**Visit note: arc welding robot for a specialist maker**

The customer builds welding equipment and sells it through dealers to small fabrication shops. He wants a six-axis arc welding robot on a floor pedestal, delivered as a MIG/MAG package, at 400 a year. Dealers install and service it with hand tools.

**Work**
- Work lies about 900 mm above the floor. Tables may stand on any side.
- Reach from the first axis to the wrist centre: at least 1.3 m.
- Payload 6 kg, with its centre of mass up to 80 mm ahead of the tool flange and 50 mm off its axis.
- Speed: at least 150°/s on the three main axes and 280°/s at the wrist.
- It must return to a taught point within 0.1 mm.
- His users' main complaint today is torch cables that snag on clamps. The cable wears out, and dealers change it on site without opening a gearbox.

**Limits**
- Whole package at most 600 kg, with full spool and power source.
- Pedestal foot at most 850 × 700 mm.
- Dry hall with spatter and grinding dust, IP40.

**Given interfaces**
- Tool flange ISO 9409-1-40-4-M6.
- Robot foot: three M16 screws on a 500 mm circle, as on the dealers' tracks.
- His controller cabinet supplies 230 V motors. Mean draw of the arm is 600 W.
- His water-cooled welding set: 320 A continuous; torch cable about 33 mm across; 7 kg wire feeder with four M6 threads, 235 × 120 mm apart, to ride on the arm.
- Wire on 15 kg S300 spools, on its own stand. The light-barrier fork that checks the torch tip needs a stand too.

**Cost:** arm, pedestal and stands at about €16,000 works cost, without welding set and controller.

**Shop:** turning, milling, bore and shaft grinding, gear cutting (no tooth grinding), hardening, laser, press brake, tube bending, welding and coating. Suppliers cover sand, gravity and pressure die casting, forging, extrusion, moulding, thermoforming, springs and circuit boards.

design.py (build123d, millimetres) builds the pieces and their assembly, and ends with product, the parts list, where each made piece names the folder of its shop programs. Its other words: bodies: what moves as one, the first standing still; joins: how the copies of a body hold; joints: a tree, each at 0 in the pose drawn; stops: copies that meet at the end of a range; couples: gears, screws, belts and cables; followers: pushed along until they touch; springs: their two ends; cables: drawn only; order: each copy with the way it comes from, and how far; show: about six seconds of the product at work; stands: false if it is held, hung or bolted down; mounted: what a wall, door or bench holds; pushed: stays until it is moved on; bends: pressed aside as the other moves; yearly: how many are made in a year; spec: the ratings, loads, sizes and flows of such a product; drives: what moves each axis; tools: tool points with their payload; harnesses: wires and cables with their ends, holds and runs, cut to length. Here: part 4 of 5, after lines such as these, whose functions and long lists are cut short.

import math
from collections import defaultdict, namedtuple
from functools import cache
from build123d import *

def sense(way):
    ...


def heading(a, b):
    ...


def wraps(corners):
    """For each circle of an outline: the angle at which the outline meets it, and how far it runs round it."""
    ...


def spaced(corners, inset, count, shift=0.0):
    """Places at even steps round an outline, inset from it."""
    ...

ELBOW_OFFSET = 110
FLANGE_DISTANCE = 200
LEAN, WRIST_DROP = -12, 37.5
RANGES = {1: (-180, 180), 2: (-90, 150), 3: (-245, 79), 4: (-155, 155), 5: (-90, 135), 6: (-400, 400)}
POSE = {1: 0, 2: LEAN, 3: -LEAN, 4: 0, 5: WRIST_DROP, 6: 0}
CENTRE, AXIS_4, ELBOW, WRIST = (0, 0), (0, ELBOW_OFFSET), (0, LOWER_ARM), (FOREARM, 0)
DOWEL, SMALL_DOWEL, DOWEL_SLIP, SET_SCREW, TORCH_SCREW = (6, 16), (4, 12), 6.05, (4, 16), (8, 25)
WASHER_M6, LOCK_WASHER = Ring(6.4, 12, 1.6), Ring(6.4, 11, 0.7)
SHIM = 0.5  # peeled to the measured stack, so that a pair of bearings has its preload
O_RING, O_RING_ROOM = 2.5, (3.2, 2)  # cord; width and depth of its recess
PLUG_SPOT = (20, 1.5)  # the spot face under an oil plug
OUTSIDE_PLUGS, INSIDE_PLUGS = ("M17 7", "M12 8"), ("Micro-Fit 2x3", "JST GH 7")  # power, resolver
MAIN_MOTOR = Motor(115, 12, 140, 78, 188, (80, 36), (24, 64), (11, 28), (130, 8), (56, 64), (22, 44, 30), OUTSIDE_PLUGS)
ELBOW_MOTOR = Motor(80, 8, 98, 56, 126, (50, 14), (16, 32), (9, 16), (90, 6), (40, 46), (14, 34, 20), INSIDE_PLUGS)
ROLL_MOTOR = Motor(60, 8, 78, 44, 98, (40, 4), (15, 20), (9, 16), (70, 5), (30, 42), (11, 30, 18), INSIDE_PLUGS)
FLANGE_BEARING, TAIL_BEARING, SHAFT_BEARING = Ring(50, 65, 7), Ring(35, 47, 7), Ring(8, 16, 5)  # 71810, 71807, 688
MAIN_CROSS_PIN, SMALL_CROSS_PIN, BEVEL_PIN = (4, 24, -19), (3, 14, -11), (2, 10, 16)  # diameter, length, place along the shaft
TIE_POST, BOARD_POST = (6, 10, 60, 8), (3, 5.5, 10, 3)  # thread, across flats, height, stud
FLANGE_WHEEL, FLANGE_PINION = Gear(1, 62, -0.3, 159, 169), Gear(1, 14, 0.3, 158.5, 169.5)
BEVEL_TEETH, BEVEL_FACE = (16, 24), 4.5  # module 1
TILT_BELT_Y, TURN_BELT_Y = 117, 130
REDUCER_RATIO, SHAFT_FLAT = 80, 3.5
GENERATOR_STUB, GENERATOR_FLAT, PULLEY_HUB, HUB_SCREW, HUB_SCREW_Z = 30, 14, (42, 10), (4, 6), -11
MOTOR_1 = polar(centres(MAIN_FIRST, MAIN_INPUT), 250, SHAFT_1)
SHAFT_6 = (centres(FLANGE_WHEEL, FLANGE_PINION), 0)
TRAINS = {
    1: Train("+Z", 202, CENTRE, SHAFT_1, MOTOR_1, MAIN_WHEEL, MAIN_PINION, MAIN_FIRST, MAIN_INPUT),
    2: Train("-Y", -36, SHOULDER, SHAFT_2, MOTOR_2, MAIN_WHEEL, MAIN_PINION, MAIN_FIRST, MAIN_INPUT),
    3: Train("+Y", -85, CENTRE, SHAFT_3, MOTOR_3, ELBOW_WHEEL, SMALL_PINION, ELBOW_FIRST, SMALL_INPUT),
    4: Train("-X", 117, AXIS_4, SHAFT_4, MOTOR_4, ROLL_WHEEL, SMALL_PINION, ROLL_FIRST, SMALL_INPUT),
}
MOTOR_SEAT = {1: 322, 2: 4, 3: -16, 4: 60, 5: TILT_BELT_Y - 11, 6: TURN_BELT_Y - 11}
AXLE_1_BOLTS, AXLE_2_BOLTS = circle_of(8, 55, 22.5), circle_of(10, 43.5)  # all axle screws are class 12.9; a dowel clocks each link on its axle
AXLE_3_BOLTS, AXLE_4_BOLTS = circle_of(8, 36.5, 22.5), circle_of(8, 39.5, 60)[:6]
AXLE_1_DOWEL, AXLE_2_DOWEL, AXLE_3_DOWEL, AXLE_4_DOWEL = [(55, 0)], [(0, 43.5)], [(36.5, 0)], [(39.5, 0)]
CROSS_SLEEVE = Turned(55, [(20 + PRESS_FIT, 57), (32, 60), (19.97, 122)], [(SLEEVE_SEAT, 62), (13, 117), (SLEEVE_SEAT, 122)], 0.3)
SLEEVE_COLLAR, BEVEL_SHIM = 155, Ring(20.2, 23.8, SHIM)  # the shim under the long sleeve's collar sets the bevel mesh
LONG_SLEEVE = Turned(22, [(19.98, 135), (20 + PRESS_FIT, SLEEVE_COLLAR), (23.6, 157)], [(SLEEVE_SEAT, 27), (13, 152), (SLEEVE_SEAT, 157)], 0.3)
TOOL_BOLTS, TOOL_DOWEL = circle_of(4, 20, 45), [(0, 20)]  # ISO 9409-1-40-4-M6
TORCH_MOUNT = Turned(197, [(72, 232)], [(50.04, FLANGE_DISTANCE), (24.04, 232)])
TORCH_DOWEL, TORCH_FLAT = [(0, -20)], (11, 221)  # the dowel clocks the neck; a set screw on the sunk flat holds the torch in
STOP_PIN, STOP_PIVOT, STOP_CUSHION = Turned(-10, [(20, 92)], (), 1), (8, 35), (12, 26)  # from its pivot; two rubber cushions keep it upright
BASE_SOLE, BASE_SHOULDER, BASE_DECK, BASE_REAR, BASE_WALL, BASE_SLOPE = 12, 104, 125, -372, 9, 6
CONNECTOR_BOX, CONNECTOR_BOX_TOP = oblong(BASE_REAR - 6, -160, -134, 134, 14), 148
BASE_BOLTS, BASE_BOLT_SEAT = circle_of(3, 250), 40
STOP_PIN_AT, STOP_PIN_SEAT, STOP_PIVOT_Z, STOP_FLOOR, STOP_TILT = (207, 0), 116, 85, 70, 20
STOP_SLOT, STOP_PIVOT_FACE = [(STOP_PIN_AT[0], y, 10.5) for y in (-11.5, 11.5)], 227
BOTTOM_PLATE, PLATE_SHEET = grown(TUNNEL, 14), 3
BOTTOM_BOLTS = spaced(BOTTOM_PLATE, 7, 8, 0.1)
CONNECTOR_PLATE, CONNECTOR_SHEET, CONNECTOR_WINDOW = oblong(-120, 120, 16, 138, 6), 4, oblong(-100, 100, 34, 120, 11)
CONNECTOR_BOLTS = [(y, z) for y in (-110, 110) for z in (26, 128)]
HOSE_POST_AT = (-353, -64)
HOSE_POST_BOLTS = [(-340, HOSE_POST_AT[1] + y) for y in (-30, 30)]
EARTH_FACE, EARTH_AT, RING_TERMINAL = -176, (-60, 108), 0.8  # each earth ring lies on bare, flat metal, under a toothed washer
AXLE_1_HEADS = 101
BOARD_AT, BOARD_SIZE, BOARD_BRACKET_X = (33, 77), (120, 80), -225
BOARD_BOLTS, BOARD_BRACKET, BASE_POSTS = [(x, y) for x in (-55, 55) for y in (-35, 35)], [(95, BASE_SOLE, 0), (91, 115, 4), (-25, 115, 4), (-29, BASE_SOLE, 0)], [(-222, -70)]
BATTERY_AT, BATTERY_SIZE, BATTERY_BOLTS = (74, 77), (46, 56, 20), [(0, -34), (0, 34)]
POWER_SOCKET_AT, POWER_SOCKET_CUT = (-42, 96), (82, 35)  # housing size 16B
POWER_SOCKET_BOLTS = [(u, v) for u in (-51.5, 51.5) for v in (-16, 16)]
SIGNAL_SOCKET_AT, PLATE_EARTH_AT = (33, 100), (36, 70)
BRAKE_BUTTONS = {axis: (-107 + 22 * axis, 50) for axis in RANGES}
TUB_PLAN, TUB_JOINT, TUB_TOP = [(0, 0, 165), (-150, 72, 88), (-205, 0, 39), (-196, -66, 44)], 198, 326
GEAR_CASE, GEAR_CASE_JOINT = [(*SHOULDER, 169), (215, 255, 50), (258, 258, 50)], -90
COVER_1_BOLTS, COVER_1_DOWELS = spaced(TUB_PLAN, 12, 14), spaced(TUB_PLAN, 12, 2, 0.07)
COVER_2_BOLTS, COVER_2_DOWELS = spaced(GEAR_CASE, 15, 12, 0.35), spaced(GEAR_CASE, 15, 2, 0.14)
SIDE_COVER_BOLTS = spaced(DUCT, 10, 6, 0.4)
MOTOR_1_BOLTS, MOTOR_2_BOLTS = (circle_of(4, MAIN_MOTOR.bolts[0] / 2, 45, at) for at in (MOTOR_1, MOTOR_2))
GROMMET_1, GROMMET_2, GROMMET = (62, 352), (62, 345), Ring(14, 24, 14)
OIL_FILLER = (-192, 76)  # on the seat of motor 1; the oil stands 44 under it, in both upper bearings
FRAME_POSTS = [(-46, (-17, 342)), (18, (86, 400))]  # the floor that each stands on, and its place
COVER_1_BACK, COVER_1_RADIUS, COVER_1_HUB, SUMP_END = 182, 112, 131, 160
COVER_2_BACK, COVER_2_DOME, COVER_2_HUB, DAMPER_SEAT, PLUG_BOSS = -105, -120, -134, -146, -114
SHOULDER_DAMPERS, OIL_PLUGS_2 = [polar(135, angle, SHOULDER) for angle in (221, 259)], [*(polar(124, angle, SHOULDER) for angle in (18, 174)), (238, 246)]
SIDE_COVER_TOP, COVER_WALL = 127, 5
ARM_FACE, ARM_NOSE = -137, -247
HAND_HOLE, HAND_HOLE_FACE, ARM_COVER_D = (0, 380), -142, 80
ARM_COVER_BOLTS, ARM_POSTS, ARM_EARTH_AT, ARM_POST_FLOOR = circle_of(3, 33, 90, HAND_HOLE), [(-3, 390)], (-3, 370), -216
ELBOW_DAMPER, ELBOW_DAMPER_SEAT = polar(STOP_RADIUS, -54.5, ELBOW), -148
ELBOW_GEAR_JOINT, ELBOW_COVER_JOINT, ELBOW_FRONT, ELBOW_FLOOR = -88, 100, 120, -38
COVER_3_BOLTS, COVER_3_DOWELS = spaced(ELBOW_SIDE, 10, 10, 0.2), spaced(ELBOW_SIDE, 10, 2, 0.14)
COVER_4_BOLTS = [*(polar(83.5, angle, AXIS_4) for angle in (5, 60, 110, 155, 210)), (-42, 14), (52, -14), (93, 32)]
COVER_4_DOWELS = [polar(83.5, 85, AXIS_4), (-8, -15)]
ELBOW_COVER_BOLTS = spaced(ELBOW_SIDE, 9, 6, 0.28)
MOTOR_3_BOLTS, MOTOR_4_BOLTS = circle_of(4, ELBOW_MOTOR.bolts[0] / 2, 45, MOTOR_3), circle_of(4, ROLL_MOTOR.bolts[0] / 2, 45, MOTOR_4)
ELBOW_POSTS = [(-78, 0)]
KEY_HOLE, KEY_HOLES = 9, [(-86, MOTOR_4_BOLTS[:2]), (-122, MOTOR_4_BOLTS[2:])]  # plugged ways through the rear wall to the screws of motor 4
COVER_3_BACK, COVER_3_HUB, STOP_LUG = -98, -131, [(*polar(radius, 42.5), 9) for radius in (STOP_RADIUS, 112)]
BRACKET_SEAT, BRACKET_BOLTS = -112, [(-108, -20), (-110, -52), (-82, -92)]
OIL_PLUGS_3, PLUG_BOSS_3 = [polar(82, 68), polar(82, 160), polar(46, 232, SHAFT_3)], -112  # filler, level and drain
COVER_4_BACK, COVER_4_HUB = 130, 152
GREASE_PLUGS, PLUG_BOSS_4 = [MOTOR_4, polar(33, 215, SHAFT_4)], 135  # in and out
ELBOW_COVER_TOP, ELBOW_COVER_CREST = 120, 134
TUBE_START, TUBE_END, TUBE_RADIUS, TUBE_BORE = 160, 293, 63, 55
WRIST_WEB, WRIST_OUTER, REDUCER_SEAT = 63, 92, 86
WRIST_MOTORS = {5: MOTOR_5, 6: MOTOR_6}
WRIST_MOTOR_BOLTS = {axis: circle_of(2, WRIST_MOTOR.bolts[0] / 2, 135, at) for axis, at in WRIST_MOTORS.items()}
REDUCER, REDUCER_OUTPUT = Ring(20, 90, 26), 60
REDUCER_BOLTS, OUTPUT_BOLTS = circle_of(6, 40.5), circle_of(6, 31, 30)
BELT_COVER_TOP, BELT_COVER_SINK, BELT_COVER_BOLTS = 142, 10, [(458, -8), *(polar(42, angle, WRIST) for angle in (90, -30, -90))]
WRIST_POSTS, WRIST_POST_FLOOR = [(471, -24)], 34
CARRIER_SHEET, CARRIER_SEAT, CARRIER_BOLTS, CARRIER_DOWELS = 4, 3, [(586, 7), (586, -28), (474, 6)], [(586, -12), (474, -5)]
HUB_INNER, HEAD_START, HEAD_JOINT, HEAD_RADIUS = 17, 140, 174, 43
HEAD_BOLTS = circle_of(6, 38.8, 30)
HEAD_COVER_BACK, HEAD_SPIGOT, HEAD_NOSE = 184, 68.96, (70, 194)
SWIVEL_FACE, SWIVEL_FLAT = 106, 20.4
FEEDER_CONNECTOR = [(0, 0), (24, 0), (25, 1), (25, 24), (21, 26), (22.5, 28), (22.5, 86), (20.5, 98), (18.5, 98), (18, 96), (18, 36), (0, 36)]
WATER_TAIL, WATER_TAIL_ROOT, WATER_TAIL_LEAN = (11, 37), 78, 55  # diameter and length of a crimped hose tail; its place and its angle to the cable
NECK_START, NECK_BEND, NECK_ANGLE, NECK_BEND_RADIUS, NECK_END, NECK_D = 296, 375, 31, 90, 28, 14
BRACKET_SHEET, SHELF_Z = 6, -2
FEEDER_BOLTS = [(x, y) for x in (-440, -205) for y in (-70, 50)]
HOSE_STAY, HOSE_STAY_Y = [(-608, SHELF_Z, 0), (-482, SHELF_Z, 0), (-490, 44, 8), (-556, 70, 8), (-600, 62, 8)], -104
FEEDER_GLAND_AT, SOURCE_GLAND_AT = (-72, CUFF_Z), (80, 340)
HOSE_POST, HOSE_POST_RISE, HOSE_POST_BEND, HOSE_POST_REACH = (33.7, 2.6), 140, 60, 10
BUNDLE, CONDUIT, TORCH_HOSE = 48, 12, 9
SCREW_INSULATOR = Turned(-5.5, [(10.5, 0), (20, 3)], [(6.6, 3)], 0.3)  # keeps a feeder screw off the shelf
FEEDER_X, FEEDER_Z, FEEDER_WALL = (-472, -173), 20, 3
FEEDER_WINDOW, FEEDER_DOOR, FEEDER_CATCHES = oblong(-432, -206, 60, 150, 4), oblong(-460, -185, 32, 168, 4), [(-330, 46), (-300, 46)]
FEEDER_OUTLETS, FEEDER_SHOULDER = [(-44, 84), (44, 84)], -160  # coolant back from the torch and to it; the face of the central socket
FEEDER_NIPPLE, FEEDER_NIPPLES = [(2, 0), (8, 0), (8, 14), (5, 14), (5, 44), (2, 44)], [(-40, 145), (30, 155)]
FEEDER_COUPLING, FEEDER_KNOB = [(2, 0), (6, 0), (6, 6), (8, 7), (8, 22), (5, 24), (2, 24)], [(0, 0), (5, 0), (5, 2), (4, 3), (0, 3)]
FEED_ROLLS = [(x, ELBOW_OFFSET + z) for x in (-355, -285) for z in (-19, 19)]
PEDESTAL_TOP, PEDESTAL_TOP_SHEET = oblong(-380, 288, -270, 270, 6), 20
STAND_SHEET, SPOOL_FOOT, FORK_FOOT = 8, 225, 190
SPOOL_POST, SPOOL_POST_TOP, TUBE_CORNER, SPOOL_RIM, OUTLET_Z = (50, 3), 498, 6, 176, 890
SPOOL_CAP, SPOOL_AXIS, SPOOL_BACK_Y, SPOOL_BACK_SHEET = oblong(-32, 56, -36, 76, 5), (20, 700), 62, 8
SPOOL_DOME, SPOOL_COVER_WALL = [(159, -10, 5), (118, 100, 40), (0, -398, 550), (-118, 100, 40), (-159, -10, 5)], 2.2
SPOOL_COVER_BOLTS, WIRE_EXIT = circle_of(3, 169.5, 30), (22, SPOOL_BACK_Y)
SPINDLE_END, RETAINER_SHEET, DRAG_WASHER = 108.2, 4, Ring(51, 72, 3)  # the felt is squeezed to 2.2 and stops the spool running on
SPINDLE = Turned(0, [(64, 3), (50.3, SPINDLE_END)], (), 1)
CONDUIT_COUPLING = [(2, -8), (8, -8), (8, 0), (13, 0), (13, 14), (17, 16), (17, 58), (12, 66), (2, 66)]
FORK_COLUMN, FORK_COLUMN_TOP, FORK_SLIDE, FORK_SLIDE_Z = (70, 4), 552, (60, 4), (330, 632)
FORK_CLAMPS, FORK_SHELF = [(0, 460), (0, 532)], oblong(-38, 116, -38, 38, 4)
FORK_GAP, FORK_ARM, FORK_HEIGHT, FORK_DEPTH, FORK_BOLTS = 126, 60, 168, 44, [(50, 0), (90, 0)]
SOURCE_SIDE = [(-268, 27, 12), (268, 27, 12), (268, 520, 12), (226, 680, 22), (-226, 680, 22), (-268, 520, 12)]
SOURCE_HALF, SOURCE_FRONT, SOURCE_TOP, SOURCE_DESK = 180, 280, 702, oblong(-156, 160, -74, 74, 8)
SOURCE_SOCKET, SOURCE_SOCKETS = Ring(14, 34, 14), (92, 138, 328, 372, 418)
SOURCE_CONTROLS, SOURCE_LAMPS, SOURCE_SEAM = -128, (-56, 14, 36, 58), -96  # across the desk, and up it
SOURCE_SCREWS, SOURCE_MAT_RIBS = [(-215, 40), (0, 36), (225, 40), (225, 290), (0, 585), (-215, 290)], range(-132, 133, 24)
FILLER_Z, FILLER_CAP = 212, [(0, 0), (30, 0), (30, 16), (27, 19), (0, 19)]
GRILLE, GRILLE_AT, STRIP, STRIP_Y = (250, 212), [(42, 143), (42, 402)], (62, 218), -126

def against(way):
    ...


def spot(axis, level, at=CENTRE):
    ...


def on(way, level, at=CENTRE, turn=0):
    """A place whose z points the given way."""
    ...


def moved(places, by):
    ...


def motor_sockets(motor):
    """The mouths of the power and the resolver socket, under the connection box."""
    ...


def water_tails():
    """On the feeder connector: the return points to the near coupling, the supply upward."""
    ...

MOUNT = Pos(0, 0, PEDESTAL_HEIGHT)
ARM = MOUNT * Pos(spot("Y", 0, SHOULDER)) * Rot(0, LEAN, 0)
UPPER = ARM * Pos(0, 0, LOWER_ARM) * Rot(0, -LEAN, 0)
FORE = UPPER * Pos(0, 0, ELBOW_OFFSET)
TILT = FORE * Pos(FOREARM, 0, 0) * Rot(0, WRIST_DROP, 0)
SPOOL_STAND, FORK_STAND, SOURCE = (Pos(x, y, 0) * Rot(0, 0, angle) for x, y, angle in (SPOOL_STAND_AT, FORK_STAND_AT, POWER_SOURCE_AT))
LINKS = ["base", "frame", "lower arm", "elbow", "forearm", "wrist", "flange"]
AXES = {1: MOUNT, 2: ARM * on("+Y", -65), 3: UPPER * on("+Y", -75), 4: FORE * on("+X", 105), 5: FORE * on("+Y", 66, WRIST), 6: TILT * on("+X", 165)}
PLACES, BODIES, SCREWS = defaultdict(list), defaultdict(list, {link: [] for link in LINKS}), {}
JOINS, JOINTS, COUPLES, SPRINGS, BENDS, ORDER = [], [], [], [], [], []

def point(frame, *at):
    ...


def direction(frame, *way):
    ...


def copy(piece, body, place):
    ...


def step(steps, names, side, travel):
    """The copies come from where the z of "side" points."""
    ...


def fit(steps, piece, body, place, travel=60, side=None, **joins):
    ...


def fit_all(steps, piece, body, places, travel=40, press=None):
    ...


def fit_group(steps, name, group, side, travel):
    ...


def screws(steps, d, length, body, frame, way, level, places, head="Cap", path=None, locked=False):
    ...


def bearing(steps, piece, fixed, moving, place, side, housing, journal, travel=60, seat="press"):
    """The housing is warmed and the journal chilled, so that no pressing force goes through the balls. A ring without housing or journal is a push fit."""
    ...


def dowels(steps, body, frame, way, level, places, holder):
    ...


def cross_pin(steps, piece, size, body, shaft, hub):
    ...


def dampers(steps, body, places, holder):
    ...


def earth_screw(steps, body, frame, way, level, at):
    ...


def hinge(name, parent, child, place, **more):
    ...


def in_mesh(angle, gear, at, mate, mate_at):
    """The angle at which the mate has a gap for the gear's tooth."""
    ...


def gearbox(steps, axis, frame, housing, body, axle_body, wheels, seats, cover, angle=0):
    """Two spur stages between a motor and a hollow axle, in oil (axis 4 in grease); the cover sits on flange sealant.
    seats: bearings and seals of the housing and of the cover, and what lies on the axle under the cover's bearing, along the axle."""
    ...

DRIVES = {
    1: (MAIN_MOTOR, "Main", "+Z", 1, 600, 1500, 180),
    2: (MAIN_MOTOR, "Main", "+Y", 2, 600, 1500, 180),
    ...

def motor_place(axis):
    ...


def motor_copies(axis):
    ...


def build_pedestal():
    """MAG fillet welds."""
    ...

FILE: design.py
def build_shoulder():
    unit, below = [], MOUNT * on("-Z", 0)
    frame = fit(unit, "Frame", "frame", MOUNT)
    seats = [("Main seal", 95), ("Main bearing", 60)], [("Foot seal", -65), ("Foot bearing", -42)], [("Foot shim", -18)]
    drives = {1: gearbox(unit, 1, MOUNT, frame, "frame", "base", "Main", seats, ("-Z", TUB_JOINT, COVER_1_BACK + 8.5, COVER_1_BOLTS, COVER_1_DOWELS, (8, 20)))}
    seats = [("Main seal", -47), ("Main bearing", -32)], [("Main seal", 97), ("Main bearing", 62)], [("Main shim", 62 - SHIM)]
    drives[2] = gearbox(unit, 2, MOUNT, frame, "frame", "lower arm", "Main", seats, ("-Y", GEAR_CASE_JOINT, COVER_2_BACK + 7.5, COVER_2_BOLTS, COVER_2_DOWELS, (8, 20)), -LEAN)
    for axis, bolts in ((1, MOTOR_1_BOLTS), (2, MOTOR_2_BOLTS)):
        fit(unit, "Main O-ring", "frame", motor_place(axis) * Pos(0, 0, -O_RING_ROOM[1] / 2))
        fit_group(unit, f"motor {axis}", drives[axis], motor_place(axis), 130)
        screws(unit, 8, 25, "frame", MOUNT, DRIVES[axis][2], MOTOR_SEAT[axis] + MAIN_MOTOR.flange, bolts)
    fit(unit, "Oil plug", "frame", MOUNT * on("-Z", SUMP_END + PLUG_SPOT[1], MOTOR_1))
    fit(unit, "Oil plug", "frame", MOUNT * on("+Z", MOTOR_SEAT[1], OIL_FILLER))
    fit_all(unit, "Oil plug", "frame", [MOUNT * on("-Y", PLUG_BOSS + PLUG_SPOT[1], at) for at in OIL_PLUGS_2])
    dampers(unit, "frame", [MOUNT * on("-Y", DAMPER_SEAT, at) for at in SHOULDER_DAMPERS], "Gear cover 2-1")
    fit_all(unit, "Tie post", "frame", [MOUNT * on("+Y", y, at) for y, at in FRAME_POSTS], 160)
    for way, level, at in (("-X", -66, GROMMET_1), ("+X", 121, GROMMET_2)):
        fit(unit, "Grommet", "frame", MOUNT * on(way, level, at), 18, press=frame)

    dowels(unit, "base", MOUNT, "-Z", BASE_DECK - 4, AXLE_1_DOWEL, "Axle 1-1")
    foot = []
    base = fit(foot, "Base", "base", MOUNT)
    stop = fit(foot, "Stop pin", "stop pin", MOUNT * on("+Z", STOP_PIVOT_Z, STOP_PIN_AT))
    fit(foot, "Stop pivot", "base", MOUNT * on("+X", STOP_PIVOT_FACE - STOP_PIVOT[1] - 2, (0, STOP_PIVOT_Z)), 80, press=base)
    cushions = [fit(foot, "Stop cushion", "base", MOUNT * on("+Z", STOP_FLOOR, (STOP_PIN_AT[0], y)), glue=base) for y in (-15.8, 15.8)]
    BENDS.extend([cushion, stop] for cushion in cushions)
    hinge("stop pin", "base", "stop pin", MOUNT * on("+X", STOP_PIN_AT[0], (0, STOP_PIVOT_Z)), range=[-STOP_TILT, STOP_TILT], holds_by=[cushions[0], stop])
    fit_group(unit, "base", foot, below, 80)
    screws(unit, 10, 35, "base", MOUNT, "-Z", AXLE_1_HEADS, AXLE_1_BOLTS)
    floor = []
    sheet = fit(floor, "Bottom plate", "base", MOUNT * Pos(0, 0, BASE_SOLE - PLATE_SHEET))
    fit(floor, "Board bracket", "base", MOUNT * on("+X", BOARD_BRACKET_X), side=MOUNT, weld=sheet)
    fit_all(floor, "Board post", "base", [MOUNT * on("-X", BOARD_BRACKET_X, at) for at in moved(BOARD_BOLTS, BOARD_AT)])
    fit(floor, "Tie post", "base", MOUNT * on("+Z", BASE_SOLE, BASE_POSTS[0]))
    fit(floor, "Nut M6", "base", MOUNT * on("-Z", BASE_SOLE - PLATE_SHEET, BASE_POSTS[0]))
    fit_group(unit, "bottom plate", floor, below, 120)
    screws(unit, 5, 10, "base", MOUNT, "-Z", BASE_SOLE - PLATE_SHEET, BOTTOM_BOLTS, "Button")
    for at in BASE_BOLTS:
        fit(unit, "Foot sleeve", "base", MOUNT * on("+Z", 0, at), 20, below, press=base)
    fit_group(ORDER, "base and frame", unit, MOUNT, 50)
    fit_all(ORDER, "Washer M16", "base", [MOUNT * on("+Z", BASE_BOLT_SEAT, at) for at in BASE_BOLTS], 70)
    for at in BASE_BOLTS:
        screws(ORDER, 16, 80, "base", MOUNT, "+Z", BASE_BOLT_SEAT + 3, [at], "Hexagon", [[0, 0, 90], [at[0] / 2, at[1] / 2, 0]])
    fit_all(ORDER, "Nut M16", "base", [MOUNT * on("-Z", -PEDESTAL_TOP_SHEET, at) for at in BASE_BOLTS])

    board = BOARD_BRACKET_X - BOARD_POST[2]
    fit(ORDER, "Measurement board", "base", MOUNT * on("-X", board, BOARD_AT), 160)
    screws(ORDER, 3, 6, "base", MOUNT, "-X", board - 1.6, moved(BOARD_BOLTS, BOARD_AT), "Button")

    dowels(ORDER, "lower arm", ARM, "-Y", ARM_FACE - 4, AXLE_2_DOWEL, "Axle 2-1")
    arm = fit(ORDER, "Lower arm", "lower arm", ARM, 60, on("-Y", 0))
    screws(ORDER, 10, 35, "lower arm", ARM, "-Y", -157, AXLE_2_BOLTS)
    dampers(ORDER, "lower arm", [ARM * on("+Y", ELBOW_DAMPER_SEAT, ELBOW_DAMPER)], arm)
    fit(ORDER, "Tie post", "lower arm", ARM * on("+Y", ARM_POST_FLOOR, ARM_POSTS[0], 30), 100)


def build_elbow():
    unit = []
    housing = fit(unit, "Elbow housing", "elbow", UPPER)
    seats = [("Inner bearing", 35)], [("Outer seal", -41), ("Outer bearing", -28)], [("Disc springs", -15 + SHIM), ("Outer shim", -15)]
    drive = gearbox(unit, 3, UPPER, housing, "elbow", "lower arm", "Elbow", seats, ("-Y", ELBOW_GEAR_JOINT, COVER_3_BACK + 1.5, COVER_3_BOLTS, COVER_3_DOWELS, (6, 20)), -LEAN)
    fit(unit, "Inner seal", "elbow", UPPER * on("-Y", TRAINS[3].level + 55), 150, on("+Y", 0), press=housing)  # from the motor's room, over the axle's end
    fit(unit, "Elbow O-ring", "elbow", motor_place(3) * Pos(0, 0, -O_RING_ROOM[1] / 2), 130)
    fit_group(unit, "motor 3", drive, motor_place(3), 170)
    screws(unit, 6, 20, "elbow", UPPER, "+Y", MOTOR_SEAT[3] + ELBOW_MOTOR.flange, MOTOR_3_BOLTS)
    fit_all(unit, "Oil plug", "elbow", [UPPER * on("-Y", PLUG_BOSS_3 + PLUG_SPOT[1], at) for at in OIL_PLUGS_3])
    seats = [("Inner bearing", 35)], [("Outer seal", -34.5), ("Outer bearing", -24)], [("Disc springs", -11 + SHIM), ("Outer shim", -11)]
    drive = gearbox(unit, 4, UPPER, housing, "elbow", "forearm", "Roll", seats, ("+X", ELBOW_FRONT, COVER_4_BACK - 1.5, COVER_4_BOLTS, COVER_4_DOWELS, (6, 20)))
    fit(drive, "Roll O-ring", "elbow", motor_place(4) * Pos(0, 0, O_RING_ROOM[1] / 2), 50, on("+X", 0))
    unit += [{"group": "motor 4", "steps": drive}, {"put": ["@motor 4"], "path": [[-12, 0, 0], [0, 0, -11], [-27, 0, 0], [0, 90, 0]]}]
    screws(unit, 5, 20, "elbow", UPPER, "-X", MOTOR_SEAT[4] - ROLL_MOTOR.flange, MOTOR_4_BOLTS, path=[[-220, 0, 0]], locked=True)
    fit_all(unit, "Blanking plug", "elbow", [UPPER * on("-X", x, at) for x, places in KEY_HOLES for at in places], press=housing)
    fit_all(unit, "Oil plug", "elbow", [UPPER * on("+X", PLUG_BOSS_4 - PLUG_SPOT[1], at) for at in GREASE_PLUGS])
    fit(unit, "Guide tube", "elbow", UPPER * on("+X", 0, AXIS_4), 280, on("-X", 0), glue=housing)
    dowels(unit, "lower arm", ARM, "-Y", ARM_FACE - 4, moved(AXLE_3_DOWEL, ELBOW), "Axle 3-1")
    dowels(unit, "forearm", FORE, "+X", TUBE_START + 3, AXLE_4_DOWEL, "Axle 4-1")
    fit_all(unit, "Tie post", "elbow", [UPPER * on("+Y", -26, at) for at in ELBOW_POSTS], 140)
    fit_group(ORDER, "elbow", unit, on("+Y", 0), 60)
    screws(ORDER, 8, 25, "lower arm", ARM, "-Y", -153, moved(AXLE_3_BOLTS, ELBOW))
    fit(ORDER, "V-ring", "forearm", FORE * on("-X", TUBE_START), 20, on("+X", 0), press="Axle 4-1")
    group = []
    forearm = fit(group, "Forearm", "forearm", FORE)
    fit_all(group, "Small dowel", "forearm", [FORE * on("+Y", WRIST_OUTER - SMALL_DOWEL[1] / 2, at) for at in CARRIER_DOWELS], 20, forearm)
    fit_group(ORDER, "forearm", group, on("+X", 0), 40)
    screws(ORDER, 6, 20, "forearm", FORE, "+X", TUBE_START + 13, AXLE_4_BOLTS, path=[[160, 0, 0], [0, -120, 0]])


def cartridge(name, frame, way, at, sleeve):
    """A shaft on two ball bearings in a sleeve."""
    group, body, place = [], f"{name.lower()} shaft", frame * on(way, 0, at)
    tube = fit(group, f"{name} sleeve", "wrist", place)
    for level, side in ((sleeve.inside[0][1] - SHAFT_BEARING.width, against(way)), (sleeve.inside[1][1], way)):
        bearing(group, "Shaft bearing", "wrist", body, frame * on(way, level, at), frame * on(side, 0), tube, f"{name} shaft-1", 20, "glue")
    return group, tube, fit(group, f"{name} shaft", body, place, 170)


def build_wrist():
    """The wrist's gears run in grease. Both sleeves are shrunk into the warm tilt housing."""
    head, ahead, behind, outward, inward = [], *(TILT * on(way, 0) for way in ("+X", "-X", "+Y", "-Y"))
    housing = fit(head, "Tilt housing", "wrist", TILT)
    apex = TILT * Pos(0, SHAFT_6[0], 0)
    group, tube, long_shaft = cartridge("Long", TILT, "+X", SHAFT_6, LONG_SLEEVE)
    pinion = fit(group, "Flange pinion", "long shaft", TILT * on("+X", 0, SHAFT_6, in_mesh(0, FLANGE_WHEEL, CENTRE, FLANGE_PINION, SHAFT_6)), 20, press=long_shaft)
    fit(head, "Bevel shim", "wrist", TILT * on("+X", SLEEVE_COLLAR - SHIM, SHAFT_6))
    fit_group(head, "long shaft", group, ahead, 180)
    JOINS.append([tube, housing, "press"])
    crown = copy("Bevel wheel", "long shaft", apex * on("+X", 0))
    head.append({"put": [crown], "path": [direction(TILT, -16, 0, 0), [0, -50, 0]]})
    JOINS.append([crown, long_shaft, "glue"])  # pushed on by hand, up to the shaft's shoulder
    cross_pin(head, "Bevel cross pin", BEVEL_PIN, "long shaft", apex * on("+X", 0), [crown, long_shaft])
    group, tube, cross_shaft = cartridge("Cross", TILT, "+Y", CENTRE, CROSS_SLEEVE)
    bevel = fit(group, "Bevel pinion", "cross shaft", apex * on("+Y", 0, turn=180 / BEVEL_TEETH[0]), 20, inward, press=cross_shaft)
    fit_group(head, "cross shaft", group, outward, 30)
    JOINS.append([tube, housing, "press"])
    fit(head, "Bevel cap", "wrist", TILT * on("-Y", HUB_INNER), press=housing)
    bearing(head, "Tail bearing", "wrist", "flange", TILT * on("+X", 146), ahead, housing, "Tool flange-1")
    flange = fit(head, "Tool flange", "flange", ahead)
    group = []
    cover = fit(group, "Head cover", "wrist", TILT)
    fit(group, "Flange seal", "wrist", TILT * on("-X", HEAD_NOSE[1] - 1), press=cover)
    fit(group, "Flange shim", "wrist", TILT * on("+X", 182), side=behind)
    bearing(group, "Flange bearing", "wrist", "flange", TILT * on("+X", 175), behind, cover, flange)
    fit_group(head, "head cover", group, ahead, 40)
    screws(head, 3, 16, "wrist", TILT, "+X", HEAD_COVER_BACK, HEAD_BOLTS)

    fit(ORDER, "Tie post", "forearm", FORE * on("+Y", WRIST_POST_FLOOR, WRIST_POSTS[0]), 100)
    group = []
    fit(group, "Motor carrier", "forearm", FORE)
    for axis, bolts in WRIST_MOTOR_BOLTS.items():
        step(group, [copy("Wrist motor", "forearm", motor_place(axis)), copy("Wrist motor rotor", f"rotor {axis}", motor_place(axis))], inward, 60)
        screws(group, 4, 8, "forearm", FORE, "+Y", MOTOR_SEAT[axis] + CARRIER_SEAT, bolts, "Button", locked=True)
    fit_group(ORDER, "wrist motors", group, outward, 100)
    screws(ORDER, 4, 12, "forearm", FORE, "+Y", WRIST_OUTER + CARRIER_SHEET, CARRIER_BOLTS)
    place = TILT * on("+Y", REDUCER_OUTPUT)
    reducer = [copy("Reducer case", "forearm", FORE * on("+Y", REDUCER_OUTPUT, WRIST)), copy("Reducer output", "wrist", place), copy("Wave generator", "wave generator", place)]
    step(ORDER, reducer, inward, 110)
    screws(ORDER, 4, 12, "forearm", FORE, "+Y", WRIST_OUTER, moved(REDUCER_BOLTS, WRIST))
    fit_group(ORDER, "tilt housing", head, inward, 130)
    screws(ORDER, 4, 45, "wrist", TILT, "-Y", HUB_INNER + 5, OUTPUT_BOLTS)
    set_screws = {
        5: ("Short set screw with thread lock", on("+X", GENERATOR_FLAT + HUB_SCREW[1], (0, HUB_SCREW_Z))),
        6: ("Set screw with thread lock", on("+X", SHAFT_FLAT + SET_SCREW[1])),
    }
    for axis, name, y, body in ((5, "Tilt", TILT_BELT_Y, "wave generator"), (6, "Turn", TURN_BELT_Y, "cross shaft")):
        at, (screw, seat) = WRIST_MOTORS[axis], set_screws[axis]
        large = fit(ORDER, f"{name} pulley", body, TILT * on("+Y", y))
        fit(ORDER, screw, body, TILT * on("+Y", y) * seat, 22)
        small = fit(ORDER, f"{name} motor pulley", f"rotor {axis}", motor_place(axis) * Pos(0, 0, MOTOR_SEAT[axis] - y), 60, outward, glue=motor_copies(axis)[1])
        # The belt is hooked between the small pulley's flanges and slid sideways onto the plain large one; then the motor is drawn back in its slots and tightened.
        band = fit(ORDER, f"{name} belt", "forearm", FORE * on("+Y", y, WRIST, heading(WRIST, at)))
        hinge(f"rotor {axis}", "forearm", f"rotor {axis}", FORE * on("+Y", y, at))
        COUPLES.append({"follows": f"rotor {axis}", "drive": body, "between": [small, large], "belt": band})
    fit(ORDER, "Belt cover", "forearm", FORE, 50, outward)
    screws(ORDER, 4, 45, "forearm", FORE, "+Y", BELT_COVER_TOP - BELT_COVER_SINK, BELT_COVER_BOLTS)

    hinge("wave generator", "forearm", "wave generator", place)
    hinge("long shaft", "wrist", "long shaft", TILT * on("+X", 90, SHAFT_6))
    hinge("cross shaft", "wrist", "cross shaft", TILT * on("+Y", 82))
    COUPLES[-2:-2] = [
        {"follows": "wave generator", "drive": "axis 5", "ratio": -REDUCER_RATIO, "between": [reducer[2], reducer[1]], "unit": True},
        {"follows": "long shaft", "drive": "axis 6", "ratio": -FLANGE_WHEEL.teeth / FLANGE_PINION.teeth, "between": [pinion, flange]},
        {"follows": "cross shaft", "drive": "long shaft", "ratio": -BEVEL_TEETH[1] / BEVEL_TEETH[0], "between": [bevel, crown]},
    ]


def close_covers():
    """After the harness is laid. Covers sit on flange sealant."""
    panel, face = [], BASE_REAR - CONNECTOR_SHEET
    earth_screw(ORDER, "base", MOUNT, "-X", EARTH_FACE, EARTH_AT)
    earth_screw(ORDER, "lower arm", ARM, "+Y", ARM_POST_FLOOR, ARM_EARTH_AT)
    fit(panel, "Connector plate", "base", MOUNT * on("+X", face))
    fit(panel, "Power socket", "base", MOUNT * on("-X", face, POWER_SOCKET_AT))
    screws(panel, 4, 12, "base", MOUNT, "-X", face - 8, moved(POWER_SOCKET_BOLTS, POWER_SOCKET_AT))
    fit(panel, "Signal socket", "base", MOUNT * on("-X", face, SIGNAL_SOCKET_AT))
    fit(panel, "Panel nut", "base", MOUNT * on("+X", BASE_REAR, SIGNAL_SOCKET_AT))
    fit_all(panel, "Brake release button", "base", [MOUNT * on("-X", face, at) for at in BRAKE_BUTTONS.values()])
    fit_all(panel, "Button nut", "base", [MOUNT * on("+X", BASE_REAR, at) for at in BRAKE_BUTTONS.values()])
    earth_screw(panel, "base", MOUNT, "+X", BASE_REAR, PLATE_EARTH_AT)
    fit(panel, "Battery", "base", BATTERY_PLACE)
    screws(panel, 3, 6, "base", BATTERY_PLACE, "+Z", 3, BATTERY_BOLTS, "Button")
    fit_group(ORDER, "connector plate", panel, on("-X", 0), 45)
    screws(ORDER, 5, 10, "base", MOUNT, "-X", face, CONNECTOR_BOLTS, "Button")
    fit(ORDER, "Side cover", "frame", MOUNT, 40, on("+Y", 0))
    screws(ORDER, 6, 20, "frame", MOUNT, "+Y", SIDE_COVER_TOP - 12, SIDE_COVER_BOLTS)
    fit(ORDER, "Shoulder cap", "lower arm", ARM * on("-Y", ARM_NOSE + 1), press="Lower arm-1")
    fit(ORDER, "Elbow cap", "lower arm", ARM * on("-Y", ARM_NOSE + 1, ELBOW), press="Lower arm-1")
    fit(ORDER, "Arm cover", "lower arm", ARM * on("-Y", HAND_HOLE_FACE + 2), 30, on("+Y", 0))
    screws(ORDER, 5, 10, "lower arm", ARM, "+Y", HAND_HOLE_FACE + 2, ARM_COVER_BOLTS, "Button")
    fit(ORDER, "Elbow cover", "elbow", UPPER, 40, on("+Y", 0))
    screws(ORDER, 6, 20, "elbow", UPPER, "+Y", ELBOW_COVER_TOP - 10, ELBOW_COVER_BOLTS)


BATTERY_PLACE = MOUNT * on("+X", BASE_REAR, BATTERY_AT)
POST_PLACE = MOUNT * Pos(*HOSE_POST_AT, CONNECTOR_BOX_TOP + STAND_SHEET)
CLAMP_PLACE = POST_PLACE * Pos(-HOSE_POST_BEND - HOSE_POST_REACH, 0, HOSE_POST_RISE + HOSE_POST_BEND)
FEEDER_SOCKET = on("+X", FEEDER_SHOULDER, AXIS_4)
NOZZLE_PLACE = TILT * Pos(NECK_BEND, 0, -NECK_BEND_RADIUS) * Rot(0, NECK_ANGLE, 0) * on("+X", NECK_END, (0, NECK_BEND_RADIUS))


def dress_arm():
    bracket = []
    web = fit(bracket, "Bracket web", "elbow", UPPER * on("-Y", BRACKET_SEAT))
    shelf = fit(bracket, "Bracket shelf", "elbow", UPPER * Pos(0, 0, SHELF_Z - BRACKET_SHEET), weld=web)
    fit(bracket, "Hose stay", "elbow", UPPER * on("-Y", HOSE_STAY_Y), side=UPPER, weld=shelf)
    fit_group(ORDER, "feeder bracket", bracket, on("-Y", 0), 15)
    screws(ORDER, 8, 20, "elbow", UPPER, "-Y", BRACKET_SEAT - BRACKET_SHEET, BRACKET_BOLTS, locked=True)
    fit_all(ORDER, "Insulator", "elbow", [UPPER * on("+Z", SHELF_Z, at) for at in FEEDER_BOLTS])
    feeder = [("Feeder case", UPPER), ("Feed head", UPPER), ("Feeder window", UPPER * on("-Y", -100 + FEEDER_WALL))]
    feeder += [("Feed roll", UPPER * on("-Y", 8, at)) for at in FEED_ROLLS] + [("Feeder inlet", UPPER * on("-X", FEEDER_X[0], (0, ELBOW_OFFSET - 8)))]
    feeder += [("Feeder nipple", UPPER * on("-X", FEEDER_X[0], at)) for at in FEEDER_NIPPLES] + [("Feeder gland", UPPER * on("-X", FEEDER_X[0], FEEDER_GLAND_AT))]
    feeder += [("Feeder coupling", UPPER * on("+X", FEEDER_X[1], at)) for at in FEEDER_OUTLETS] + [("Feeder door knob", UPPER * on("-Y", -100, at)) for at in FEEDER_CATCHES]
    step(ORDER, [copy(piece, "elbow", place) for piece, place in feeder], UPPER, 60)
    under, collar = SHELF_Z - BRACKET_SHEET, SCREW_INSULATOR.outside[-1][1]
    fit_all(ORDER, "Screw insulator", "elbow", [UPPER * on("-Z", under, at) for at in FEEDER_BOLTS])
    fit_all(ORDER, "Washer M6", "elbow", [UPPER * on("-Z", under - collar, at) for at in FEEDER_BOLTS])
    screws(ORDER, 6, 45, "elbow", UPPER, "-Z", under - collar - WASHER_M6.width, FEEDER_BOLTS, locked=True)

    post = []
    foot = fit(post, "Post foot", "base", MOUNT * Pos(0, 0, CONNECTOR_BOX_TOP))
    tube = fit(post, "Hose post", "base", POST_PLACE, weld=foot)
    fit(post, "Hose clamp", "base", CLAMP_PLACE, side=on("-X", 0), weld=tube)
    fit_group(ORDER, "hose post", post, MOUNT, 20)
    screws(ORDER, 8, 16, "base", MOUNT, "+Z", CONNECTOR_BOX_TOP + STAND_SHEET, HOSE_POST_BOLTS, locked=True)

    ahead = TILT * on("+X", 0)
    dowels(ORDER, "flange", TILT, "+X", FLANGE_DISTANCE, TOOL_DOWEL, "Tool flange-1")
    dowels(ORDER, "flange", TILT, "+X", TORCH_MOUNT.outside[0][1], TORCH_DOWEL, fit(ORDER, "Torch mount", "flange", ahead))
    screws(ORDER, 6, 20, "flange", TILT, "+X", FLANGE_DISTANCE + 10, TOOL_BOLTS)
    torch = [("Torch body", ahead), ("Torch grip", ahead), ("Torch neck", TILT), ("Contact tip", NOZZLE_PLACE), ("Gas nozzle", NOZZLE_PLACE)]
    step(ORDER, [copy(piece, "flange", place) for piece, place in torch], ahead, 130)
    fit(ORDER, "Torch set screw with thread lock", "flange", ahead * on("+X", TORCH_FLAT[0] + TORCH_SCREW[1], (0, TORCH_FLAT[1])), 30)
    step(ORDER, [copy("Swivel case", "wrist", TILT), copy("Wrist connector", "wrist", TILT), copy("Swivel nut", "flange", ahead)], TILT * on("-X", 0), 20)
    fit(ORDER, "Feeder connector", "elbow", UPPER * FEEDER_SOCKET, 16)

def build_stands():
    """MAG fillet welds."""
    stand = SPOOL_STAND
    foot = fit(ORDER, "Spool foot", "base", stand)
    post = fit(ORDER, "Spool post", "base", stand, weld=foot)
    for k in range(4):
        fit(ORDER, "Gusset", "base", stand * Rot(0, 0, 90 * k) * on("-Y", STAND_SHEET / 2), 40, stand * Rot(0, 0, 90 * k) * on("+X", 0), weld=[foot, post])
    cap = fit(ORDER, "Post cap", "base", stand * Pos(0, 0, SPOOL_POST_TOP), weld=post)
    back = fit(ORDER, "Spool back", "base", stand * on("-Y", SPOOL_BACK_Y + SPOOL_BACK_SHEET), side=stand, weld=cap)
    hub = stand * on("-Y", SPOOL_BACK_Y, SPOOL_AXIS)
    fit(ORDER, "Outlet tab", "base", stand * Pos(0, 0, OUTLET_Z - STAND_SHEET), side=hub, weld=back)
    fit(ORDER, "Spindle", "base", hub)
    screws(ORDER, 8, 20, "base", stand, "+Y", SPOOL_BACK_Y + SPOOL_BACK_SHEET, [SPOOL_AXIS])
    spool = fit(ORDER, "Wire spool", "spool", hub * Pos(0, 0, SPINDLE.outside[0][1]), 130)
    drag = fit(ORDER, "Drag washer", "base", hub * Pos(0, 0, SPINDLE_END - DRAG_WASHER.width + 0.4))
    fit(ORDER, "Spool retainer", "base", hub * Pos(0, 0, SPINDLE_END))
    screws(ORDER, 8, 20, "base", hub, "+Z", SPINDLE_END + RETAINER_SHEET, [CENTRE])
    hinge("spool", "base", "spool", hub * Pos(0, 0, SPINDLE_END / 2), holds_by=[drag, spool])
    fit(ORDER, "Spool cover", "base", hub, 170)
    screws(ORDER, 5, 10, "base", hub, "+Z", SPOOL_COVER_WALL, SPOOL_COVER_BOLTS, "Button")
    fit(ORDER, "Conduit coupling", "base", stand * Pos(SPOOL_AXIS[0], 0, OUTLET_Z))

    stand, slide = FORK_STAND, []
    foot = fit(ORDER, "Fork foot", "base", stand)
    column = fit(ORDER, "Fork column", "base", stand, weld=foot)
    for at in FORK_CLAMPS:
        fit(ORDER, "Weld nut", "base", stand * on("+X", FORK_COLUMN[0] / 2, at), weld=column)
    play = (FORK_COLUMN[0] - FORK_SLIDE[0]) / 2 - FORK_COLUMN[1]
    tube = fit(slide, "Fork slide", "base", stand * Pos(-play, 0, 0))
    fit(slide, "Fork shelf", "base", stand * Pos(0, 0, FORK_SLIDE_Z[1]), weld=tube)
    fit_group(ORDER, "fork slide", slide, stand, 240)
    screws(ORDER, 8, 16, "base", stand, "+X", FORK_SLIDE[0] / 2 - play + 16, FORK_CLAMPS, "Hexagon")
    fit(ORDER, "Sensor fork", "base", stand * Pos(0, 0, FORK_SLIDE_Z[1] + STAND_SHEET))
    screws(ORDER, 6, 20, "base", stand, "-Z", FORK_SLIDE_Z[1], FORK_BOLTS)


def set_power_source():
    (x0, z0, _), (slope, _) = SOURCE_SIDE[2], wraps(SOURCE_SIDE)[3]
    desk = SOURCE * Pos(x0, 0, z0) * Rot(0, -slope, 0) * on("+X", SOURCE_SIDE[2][2], (0, 84))
    front = lambda x, y, z: SOURCE * on("+X", SOURCE_FRONT + x, (y, z))
    parts = [("Source case", SOURCE), ("Source desk", desk), ("Source knob", desk * Pos(SOURCE_CONTROLS, -22, 3))]
    parts += [("Source lamp", desk * Pos(SOURCE_CONTROLS, v, 3)) for v in SOURCE_LAMPS]
    parts += [("Source panel fastener", SOURCE * on(way, sense(way) * (SOURCE_HALF + 2), at)) for way in ("-Y", "+Y") for at in SOURCE_SCREWS]
    parts += [("Source panel", SOURCE * on("-Y", y)) for y in (-SOURCE_HALF, SOURCE_HALF + 2)]
    parts += [("Source handle", SOURCE * Pos(x, 0, SOURCE_TOP)) for x in (-208, 208)]
    for y, z in GRILLE_AT:
        parts += [("Source filter", front(-8, y, z)), ("Source grille", front(-3, y, z)), ("Source strip", front(0, STRIP_Y, z))]
    parts += [("Source socket", front(2, STRIP_Y, z)) for z in SOURCE_SOCKETS] + [("Source gland", SOURCE * on("-X", -SOURCE_FRONT, SOURCE_GLAND_AT))]
    parts += [("Filler neck", front(2, STRIP_Y, FILLER_Z)), ("Filler cap", SOURCE * Pos(SOURCE_FRONT + 36, STRIP_Y, FILLER_Z + 42))]
    step(ORDER, [copy(piece, "base", place) for piece, place in parts], SOURCE, 50)


for number, link in enumerate(LINKS[1:], 1):
    hinge(f"axis {number}", LINKS[number - 1], link, AXES[number], range=[end - POSE[number] for end in RANGES[number]])
for stage in (build_pedestal, build_shoulder, build_elbow, build_wrist, close_covers, dress_arm, build_stands, set_power_source):
    stage()


# ================================================================ wiring
RESOLVER_SOCKETS = {axis: (-52 + 13 * ((axis - 1) // 3), 18 * ((axis - 1) % 3 - 1)) for axis in DRIVES}  # on the board
LINK_NETS = ["+24V", "GND", "LINK_A", "LINK_B", "SCREEN"]
PHASE_WIRES = {1: ("AWG18", 6), 2: ("AWG18", 6), 3: ("AWG22", 2.5), 4: ("AWG22", 1.4), 5: ("AWG24", 0.8), 6: ("AWG24", 0.8)}  # size, amps


def resolver_nets(axis):
    """Three twisted pairs, and the screen's drain wire."""
    return [f"EXC{1 + (axis > 3)}", "GND", f"SIN{axis}", "VREF", f"COS{axis}", "VREF", "SCREEN"]


def end(piece, by, frame, at, out, row, **more):
    return {"on": piece, "by": by, "at": point(frame, *at), "out": direction(frame, *out), "row": direction(frame, *row), **more}


def tie(post, frame, at, along):
    return {"tie": f"Tie post-{post}", "at": point(frame, *at), "along": direction(frame, *along)}


def led(frame, *places):
    return [point(frame, *at) for at in places]


def arm_harness():
    """One harness from the connector plate through the four hollow axles to all six motors."""
    panel, board = MOUNT * Pos(BASE_REAR - CONNECTOR_SHEET, 0, 0), "Measurement board-1"
    contacts = {str(k + 1): point(panel, 14, POWER_SOCKET_AT[0] + 6 * (k // 4 - 3.5), POWER_SOCKET_AT[1] + 6 * (k % 4 - 1.5)) for k in range(26)}
    contacts["PE"] = point(panel, 14, POWER_SOCKET_AT[0] + 27, POWER_SOCKET_AT[1])  # makes first, and is bonded to the socket's shell
    ends = {
        "power": end("Power socket-1", "solder", panel, (14, *POWER_SOCKET_AT), (1, 0, 0), (0, 1, 0), pins=contacts),
        "signal": end("Signal socket-1", "solder", panel, (12, *SIGNAL_SOCKET_AT), (1, 0, 0), (0, 1, 0), pitch=3),
        "earths": {"by": "splice", "at": point(MOUNT, -300, -88, 30), "along": [1, 0, 0]},
        "plate earth": end("Connector plate-1", "ring M6", MOUNT, (BASE_REAR, *PLATE_EARTH_AT), (0, -1, 0), (1, 0, 0)),
        "base earth": end("Base-1", "ring M6", MOUNT, (EARTH_FACE, *EARTH_AT), (0, 0, -1), (-1, 0, 0)),
        "arm earth": end("Lower arm-1", "ring M6", ARM, spot("Y", ARM_POST_FLOOR, ARM_EARTH_AT), (0, 0, -1), (0, 1, 0)),
        "link": {"board": board, "ref": "J1"},
    }
    earth = "AWG16 green-yellow PTFE 600 V"
    wires = [["PE", "power.PE", "earths.1", earth], *(["PE", "earths.1", f"{link} earth.1", earth] for link in ("plate", "base", "arm"))]
    colours = ["white", "brown", "green", "yellow", "grey", "pink"]
    cores = lambda nets: [[net, str(k + 1), str(k + 1), "black" if net == "SCREEN" else colours[k], 0.1] for k, net in enumerate(nets)]
    cables = [{"kind": "5x0.25 screened cable, two twisted pairs and drain", "d": 5, "from": "link", "to": "signal", "cores": cores(LINK_NETS)}]
    feeds = {"BRAKE": "power.25", "+24V release": "power.26"}
    for axis, (size, amps) in PHASE_WIRES.items():
        for name, (plug, at) in zip("mr", motor_sockets(DRIVES[axis][0])):
            ends[f"{name}{axis}"] = end(motor_copies(axis)[0], plug, motor_place(axis), at, (0, 0, -1), (0, 1, 0), keyed="by the length of its branch", fitted_in_place=plug in OUTSIDE_PLUGS)
        ends[f"b{axis}"] = {"board": board, "ref": f"J{axis + 2}", "keyed": "numbered sleeve"}
        ends[f"s{axis}"] = end(f"Brake release button-{axis}", "solder", panel, (20, *BRAKE_BUTTONS[axis]), (1, 0, 0), (0, 0, 1), pitch=3.5)  # 1 closed at rest, 2 common, 3 closed when pressed
        for k, (phase, colour) in enumerate(zip("UVW", ("brown", "black", "grey")), 1):
            wires.append([f"{phase}{axis}", f"power.{4 * axis - 4 + k}", f"m{axis}.{k}", f"{size} {colour} PTFE 600 V", amps])
        wires.append(["PE", "earths.1", f"m{axis}.4", f"{size} green-yellow PTFE 600 V"])
        wires.append(["0V brake", f"power.{4 * axis}", f"m{axis}.5", "AWG24 blue PTFE 600 V", 0.5])
        wires.append([f"BRAKE{axis}", f"s{axis}.2", f"m{axis}.6", "AWG24 orange PTFE 600 V", 0.5])
        for net, lug, colour in (("BRAKE", 1, "violet"), ("+24V release", 3, "red")):
            wires.append([net, feeds[net], f"s{axis}.{lug}", f"AWG22 {colour} PTFE 600 V", 0.5 * (7 - axis)])
            feeds[net] = f"s{axis}.{lug}"
        cables.append({"kind": "7x0.08 screened robot cable, three twisted pairs and drain", "d": 3.8, "from": f"b{axis}", "to": f"r{axis}", "cores": cores(resolver_nets(axis))})
    holds = {
        "base": tie(3, MOUNT, (BASE_POSTS[0][0], BASE_POSTS[0][1] + 15, 52), (1, 0, 0)),
        "frame": tie(1, MOUNT, (-3, 2, 342), (0, 0, 1)),
        "shoulder": tie(2, MOUNT, (76, 70, 406), (0.5, 0, 0.85)),
        "arm": tie(4, ARM, (ARM_POSTS[0][0] + 14, -190, ARM_POSTS[0][1]), (0, 0, 1)),
        "elbow": tie(5, UPPER, (-68, 22, 7), (-0.6, 0, 0.8)),
        "wrist": tie(6, FORE, (WRIST_POSTS[0][0], 81, WRIST_POSTS[0][1] - 10.5), (1, 0, 0)),
        "buttons": {"at": point(MOUNT, -300, -30, 50), "along": [-1, 0, 0]},
        "y1": {"at": point(MOUNT, -140, 62, 385), "along": [-0.6, 0, 0.8]},
        "y2": {"at": point(MOUNT, 190, 66, 345), "along": [1, 0.3, 0]},
    }
    branches = {
        "base": {"base earth": 75, "plate earth": 220, "earths": 95, "buttons": 90, "b1": 110, "b2": 110, "b3": 130, "b4": 120, "b5": 120, "b6": 115},
        "buttons": {"s1": 95, "s2": 85, "s3": 80, "s4": 80, "s5": 85, "s6": 95},
        "link": {"signal": 180},
        "frame": {"shoulder": 140},
        "y1": {"m1": 55, "r1": 75},
        "y2": {"m2": 65, "r2": 90},
        "arm": {"arm earth": 85},
        "elbow": {"m3": 95, "r3": 95, "m4": 150, "r4": 170},
        "wrist": {"m5": 108, "r5": 126, "m6": 56, "r6": 72},
    }
    crossings = [
        ["base", 505, *led(MOUNT, (-140, -35, 48), (-60, -5, 52), (-5, 0, 105), (0, 0, 220)), "frame"],
        ["shoulder", 730, *led(MOUNT, (125, 55, 470), (150, 0, 486), (150, -130, 486)), *led(ARM, (0, -195, 50)), "arm"],
        ["arm", 600, *led(ARM, (0, -195, 650)), *led(UPPER, (0, -130, 0), (0, -30, 0)), "elbow"],
        ["elbow", 628, *led(FORE, (-62, 20, -58), (-10, 14, -50), (35, 8, -42), (80, 8, -27), (170, 18, -21), (260, 48, -14), (386, 56, -22), (440, 74, -33)), "wrist"],
    ]
    runs = [
        {"via": ["power", 195, *led(MOUNT, (-315, -50, 108), (-275, -75, 90)), "base"], "cover": "ties"},
        *({"via": run, "cover": "braid"} for run in crossings),
        {"via": ["frame", 255, *led(MOUNT, (0, 25, 385), (-10, 62, 370), (-60, *GROMMET_1), (-95, *GROMMET_1)), "y1"], "cover": "sleeve"},
        {"via": ["frame", 265, *led(MOUNT, (5, 25, 380), (50, 58, 360), (110, *GROMMET_2), (150, *GROMMET_2)), "y2"], "cover": "sleeve"},
        *([hold, length, to] for hold, lengths in branches.items() for to, length in lengths.items()),
    ]
    return {"name": "Arm", "after": "Tie post-6", "ends": ends, "holds": holds, "runs": runs, "wires": wires, "cables": cables}


def battery_harness():
    ends = {"board": {"board": "Measurement board-1", "ref": "J2"}, "pack": end("Battery-1", "lead", BATTERY_PLACE, (0, 18, BATTERY_SIZE[2]), (0, 0, 1), (1, 0, 0), pitch=3)}
    wires = [["VBAT", "pack.1", "board.1", "AWG24 red", 0.1], ["GND", "pack.2", "board.2", "AWG24 black", 0.1]]
    return {"name": "Battery", "after": "Tie post-6", "ends": ends, "runs": [["pack", 220, "board"]], "wires": wires}


def fork_harness():
    """The light barrier's cable runs down its column and to the controller; the "dressed" run only lies on the floor"""
    top, back = FORK_SLIDE_Z[1] + STAND_SHEET + 30, FORK_COLUMN[0] / 2 + 2.7
    ends = {"fork": end("Sensor fork-1", "lead", FORK_STAND, (0, FORK_DEPTH / 2, top), (0, 1, 0), (1, 0, 0)), "controller": {"by": "open", "at": [-480, 380, 3], "out": [0, -1, 0]}}
    holds = {f"t{z}": {"by": "tape", "on": "Fork column-1", "at": point(FORK_STAND, 0, back, z), "along": [0, 0, -1]} for z in (520, 375, 230, 85)}
    run = ["fork", 175, "t520", 145, "t375", 145, "t230", 145, "t85"]
    floor = ["t85", 1828, *led(FORK_STAND, (0, back, 11), (-110, back, 11)), [-30, -1058, 3], [-88, -1070, 3], [-197, -840, 3], [-296, -554, 3], [-470, -330, 3], "controller"]
    cores = [[net, str(k + 1), str(k + 1), colour, 0.1] for k, (net, colour) in enumerate((("+24V", "brown"), ("GND", "blue"), ("BEAM", "black")))]
    return {"name": "Fork", "ends": ends, "holds": holds, "runs": [run, {"via": floor, "dressed": True}], "cables": [{"kind": "3x0.34 white cable", "d": 5, "from": "fork", "to": "controller", "cores": cores}]}


def torch_harness():
    """The torch cable, a wear part: its lines lie loose in a spatter-proof braided hose, so that each bends and twists by itself. They run through
    axis 4 to the swivel on axis 6, which passes them on to the torch's stem, and are crimped into both end connectors."""
    ends = {
        "feeder": end("Feeder connector-1", "fitting", UPPER * FEEDER_SOCKET, (0, 0, FEEDER_CONNECTOR[-1][1]), (0, 0, 1), (1, 0, 0)),
        "swivel": end("Swivel case-1", "fitting", TILT, (SWIVEL_FACE, 0, 0), (-1, 0, 0), (0, 1, 0)),
    }
    lines = [("WELD", "25 mm2 black silicone", 80)] * 4 + [("SENSOR+", "0.5 mm2 brown silicone", 0.02), ("SENSOR", "0.5 mm2 white silicone", 0.02)]
    wires = [[net, f"feeder.{k}", f"swivel.{k}", size, amps] for k, (net, size, amps) in enumerate(lines, 1)]
    hoses = ["PTFE hose with the wire's liner", *(f"PU hose for {medium}" for medium in ("shielding gas", "blow-out air", "coolant supply", "coolant return"))]
    run = ["feeder", 885, *led(FORE, (0, 0, -2), (180, 0, 1), (300, -2, 24), (420, -4, 49), (520, -4, 46), (605, -3, 16)), "swivel"]
    cables = [{"kind": f"black {kind}", "d": TORCH_HOSE, "from": "feeder", "to": "swivel"} for kind in hoses]
    return {"name": "Torch", "ends": ends, "runs": [{"via": run, "cover": "braid"}], "wires": wires, "cables": cables}


def coolant_harnesses():
    """Two short hoses close the torch's water circuit between the feeder connector and the feeder's couplings."""
    loop = led(UPPER, (-114, 2, 183), (-90, 8, 222), (-42, 20, 236), (10, 38, 220), (34, 62, 176), (14, 76, 132), (-40, 68, 118), (-100, 50, 94))
    harnesses = []
    for number, (tail, (name, colour, way)) in enumerate(zip(water_tails(), (("return", "red", [53]), ("supply", "blue", [505, *loop])))):
        ends = {
            "tail": end("Feeder connector-1", "fitting", UPPER * FEEDER_SOCKET * tail, (0, 0, WATER_TAIL[1]), (0, 0, 1), (1, 0, 0)),
            "coupling": end(f"Feeder coupling-{number + 1}", "fitting", PLACES["Feeder coupling"][number], (0, 0, FEEDER_COUPLING[-1][1]), (0, 0, 1), (1, 0, 0)),
        }
        cables = [{"kind": f"{colour} PU hose", "d": TORCH_HOSE, "from": "tail", "to": "coupling"}]
        harnesses.append({"name": f"Coolant {name}", "ends": ends, "runs": [["tail", *way, "coupling"]], "cables": cables})
    return harnesses


def hose(d, finish, *stretches):
    """stretches: a body, its frame, and places in that frame."""
    stations = [(body, Vector(point(frame, *at))) for body, frame, *places in stretches for at in places]
    ways = [(b - a).normalized() for (_, a), (_, b) in zip(stations, stations[1:])]
    through = [[body, list(at), list((before + after).normalized())] for (body, at), before, after in zip(stations, ways[:1] + ways, ways + ways[-1:])]
    return {"d": d, "finish": finish, "through": through}


def strap(body, frame, axis, level, corners):
    places = spaced(corners, 0, 16)
    return hose(4, "#c8c8c8 plastic", (body, frame, *(spot(axis, level, at) for at in places + places[:1])))


# Rails, all from the controller's cabinet, which also holds the six inverters, the fuses, the brake output and the stop circuit:
#   motor phases, 230 V, 6 A (axes 1, 2), 2.5 A, 1.4 A and 0.8 A (axes 5, 6): power socket, harness Arm, plugs m1 to m6
#   earth: the power socket's leading contact, a splice, and from there each motor, the connector plate, the base and the lower arm
#   brakes, 24 V 0.5 A each, switched on the plus side: power socket, the rest contacts of six changeover buttons, plugs m1 to m6.
#     A button that is held takes its one brake off the controller's output and puts it on the release supply, so nothing feeds back
#   measurement board, 24 V 0.3 A, with RS-485: signal socket to J1; 10.8 V 0.2 mA from the battery to J2 while that supply is off
#   resolvers, 3 V rms: J3 to J8 of the board, six cables whose screens the board earths, plugs r1 to r6
#   collision sensor, a 24 V 20 mA loop that opens the stop circuit: torch, swivel, harness Torch, feeder, hose package
#   light barrier, 24 V 0.1 A: harness Fork
# The power source gives 320 A without end (400 A at 60% duty) for the arc and 42 V 2.5 A for the feeder through its bought hose
# package. Harness Torch takes current, gas and wire on to the torch. The feeder stands on insulators, and torch and swivel are
# insulated as sold. Mains cord, work return, gas bottle and the floor cables to the controller belong to the site.
# Coolant: the source's cooler, hose package, cuff, blue hose, feeder, Coolant supply, harness Torch, swivel, torch neck, and back by the red hoses.
HARNESSES = [arm_harness(), battery_harness(), fork_harness(), torch_harness(), *coolant_harnesses()]
SPOOL_OUTLET = SPOOL_STAND * Pos(SPOOL_AXIS[0], 0, OUTLET_Z + CONDUIT_COUPLING[-1][1])
CONDUIT_ARCH = [(-1269, -920, 1065), (-1194, -920, 1112), (-1130, -920, 1058)]
HOSE_TIES = [("lower arm", 1020, (-769, 20), (-768, 65)), ("lower arm", 906, (-783, 119), (-822, 141)), ("frame", 540, (-735, 420), (-799, 416))]  # height, package, conduit
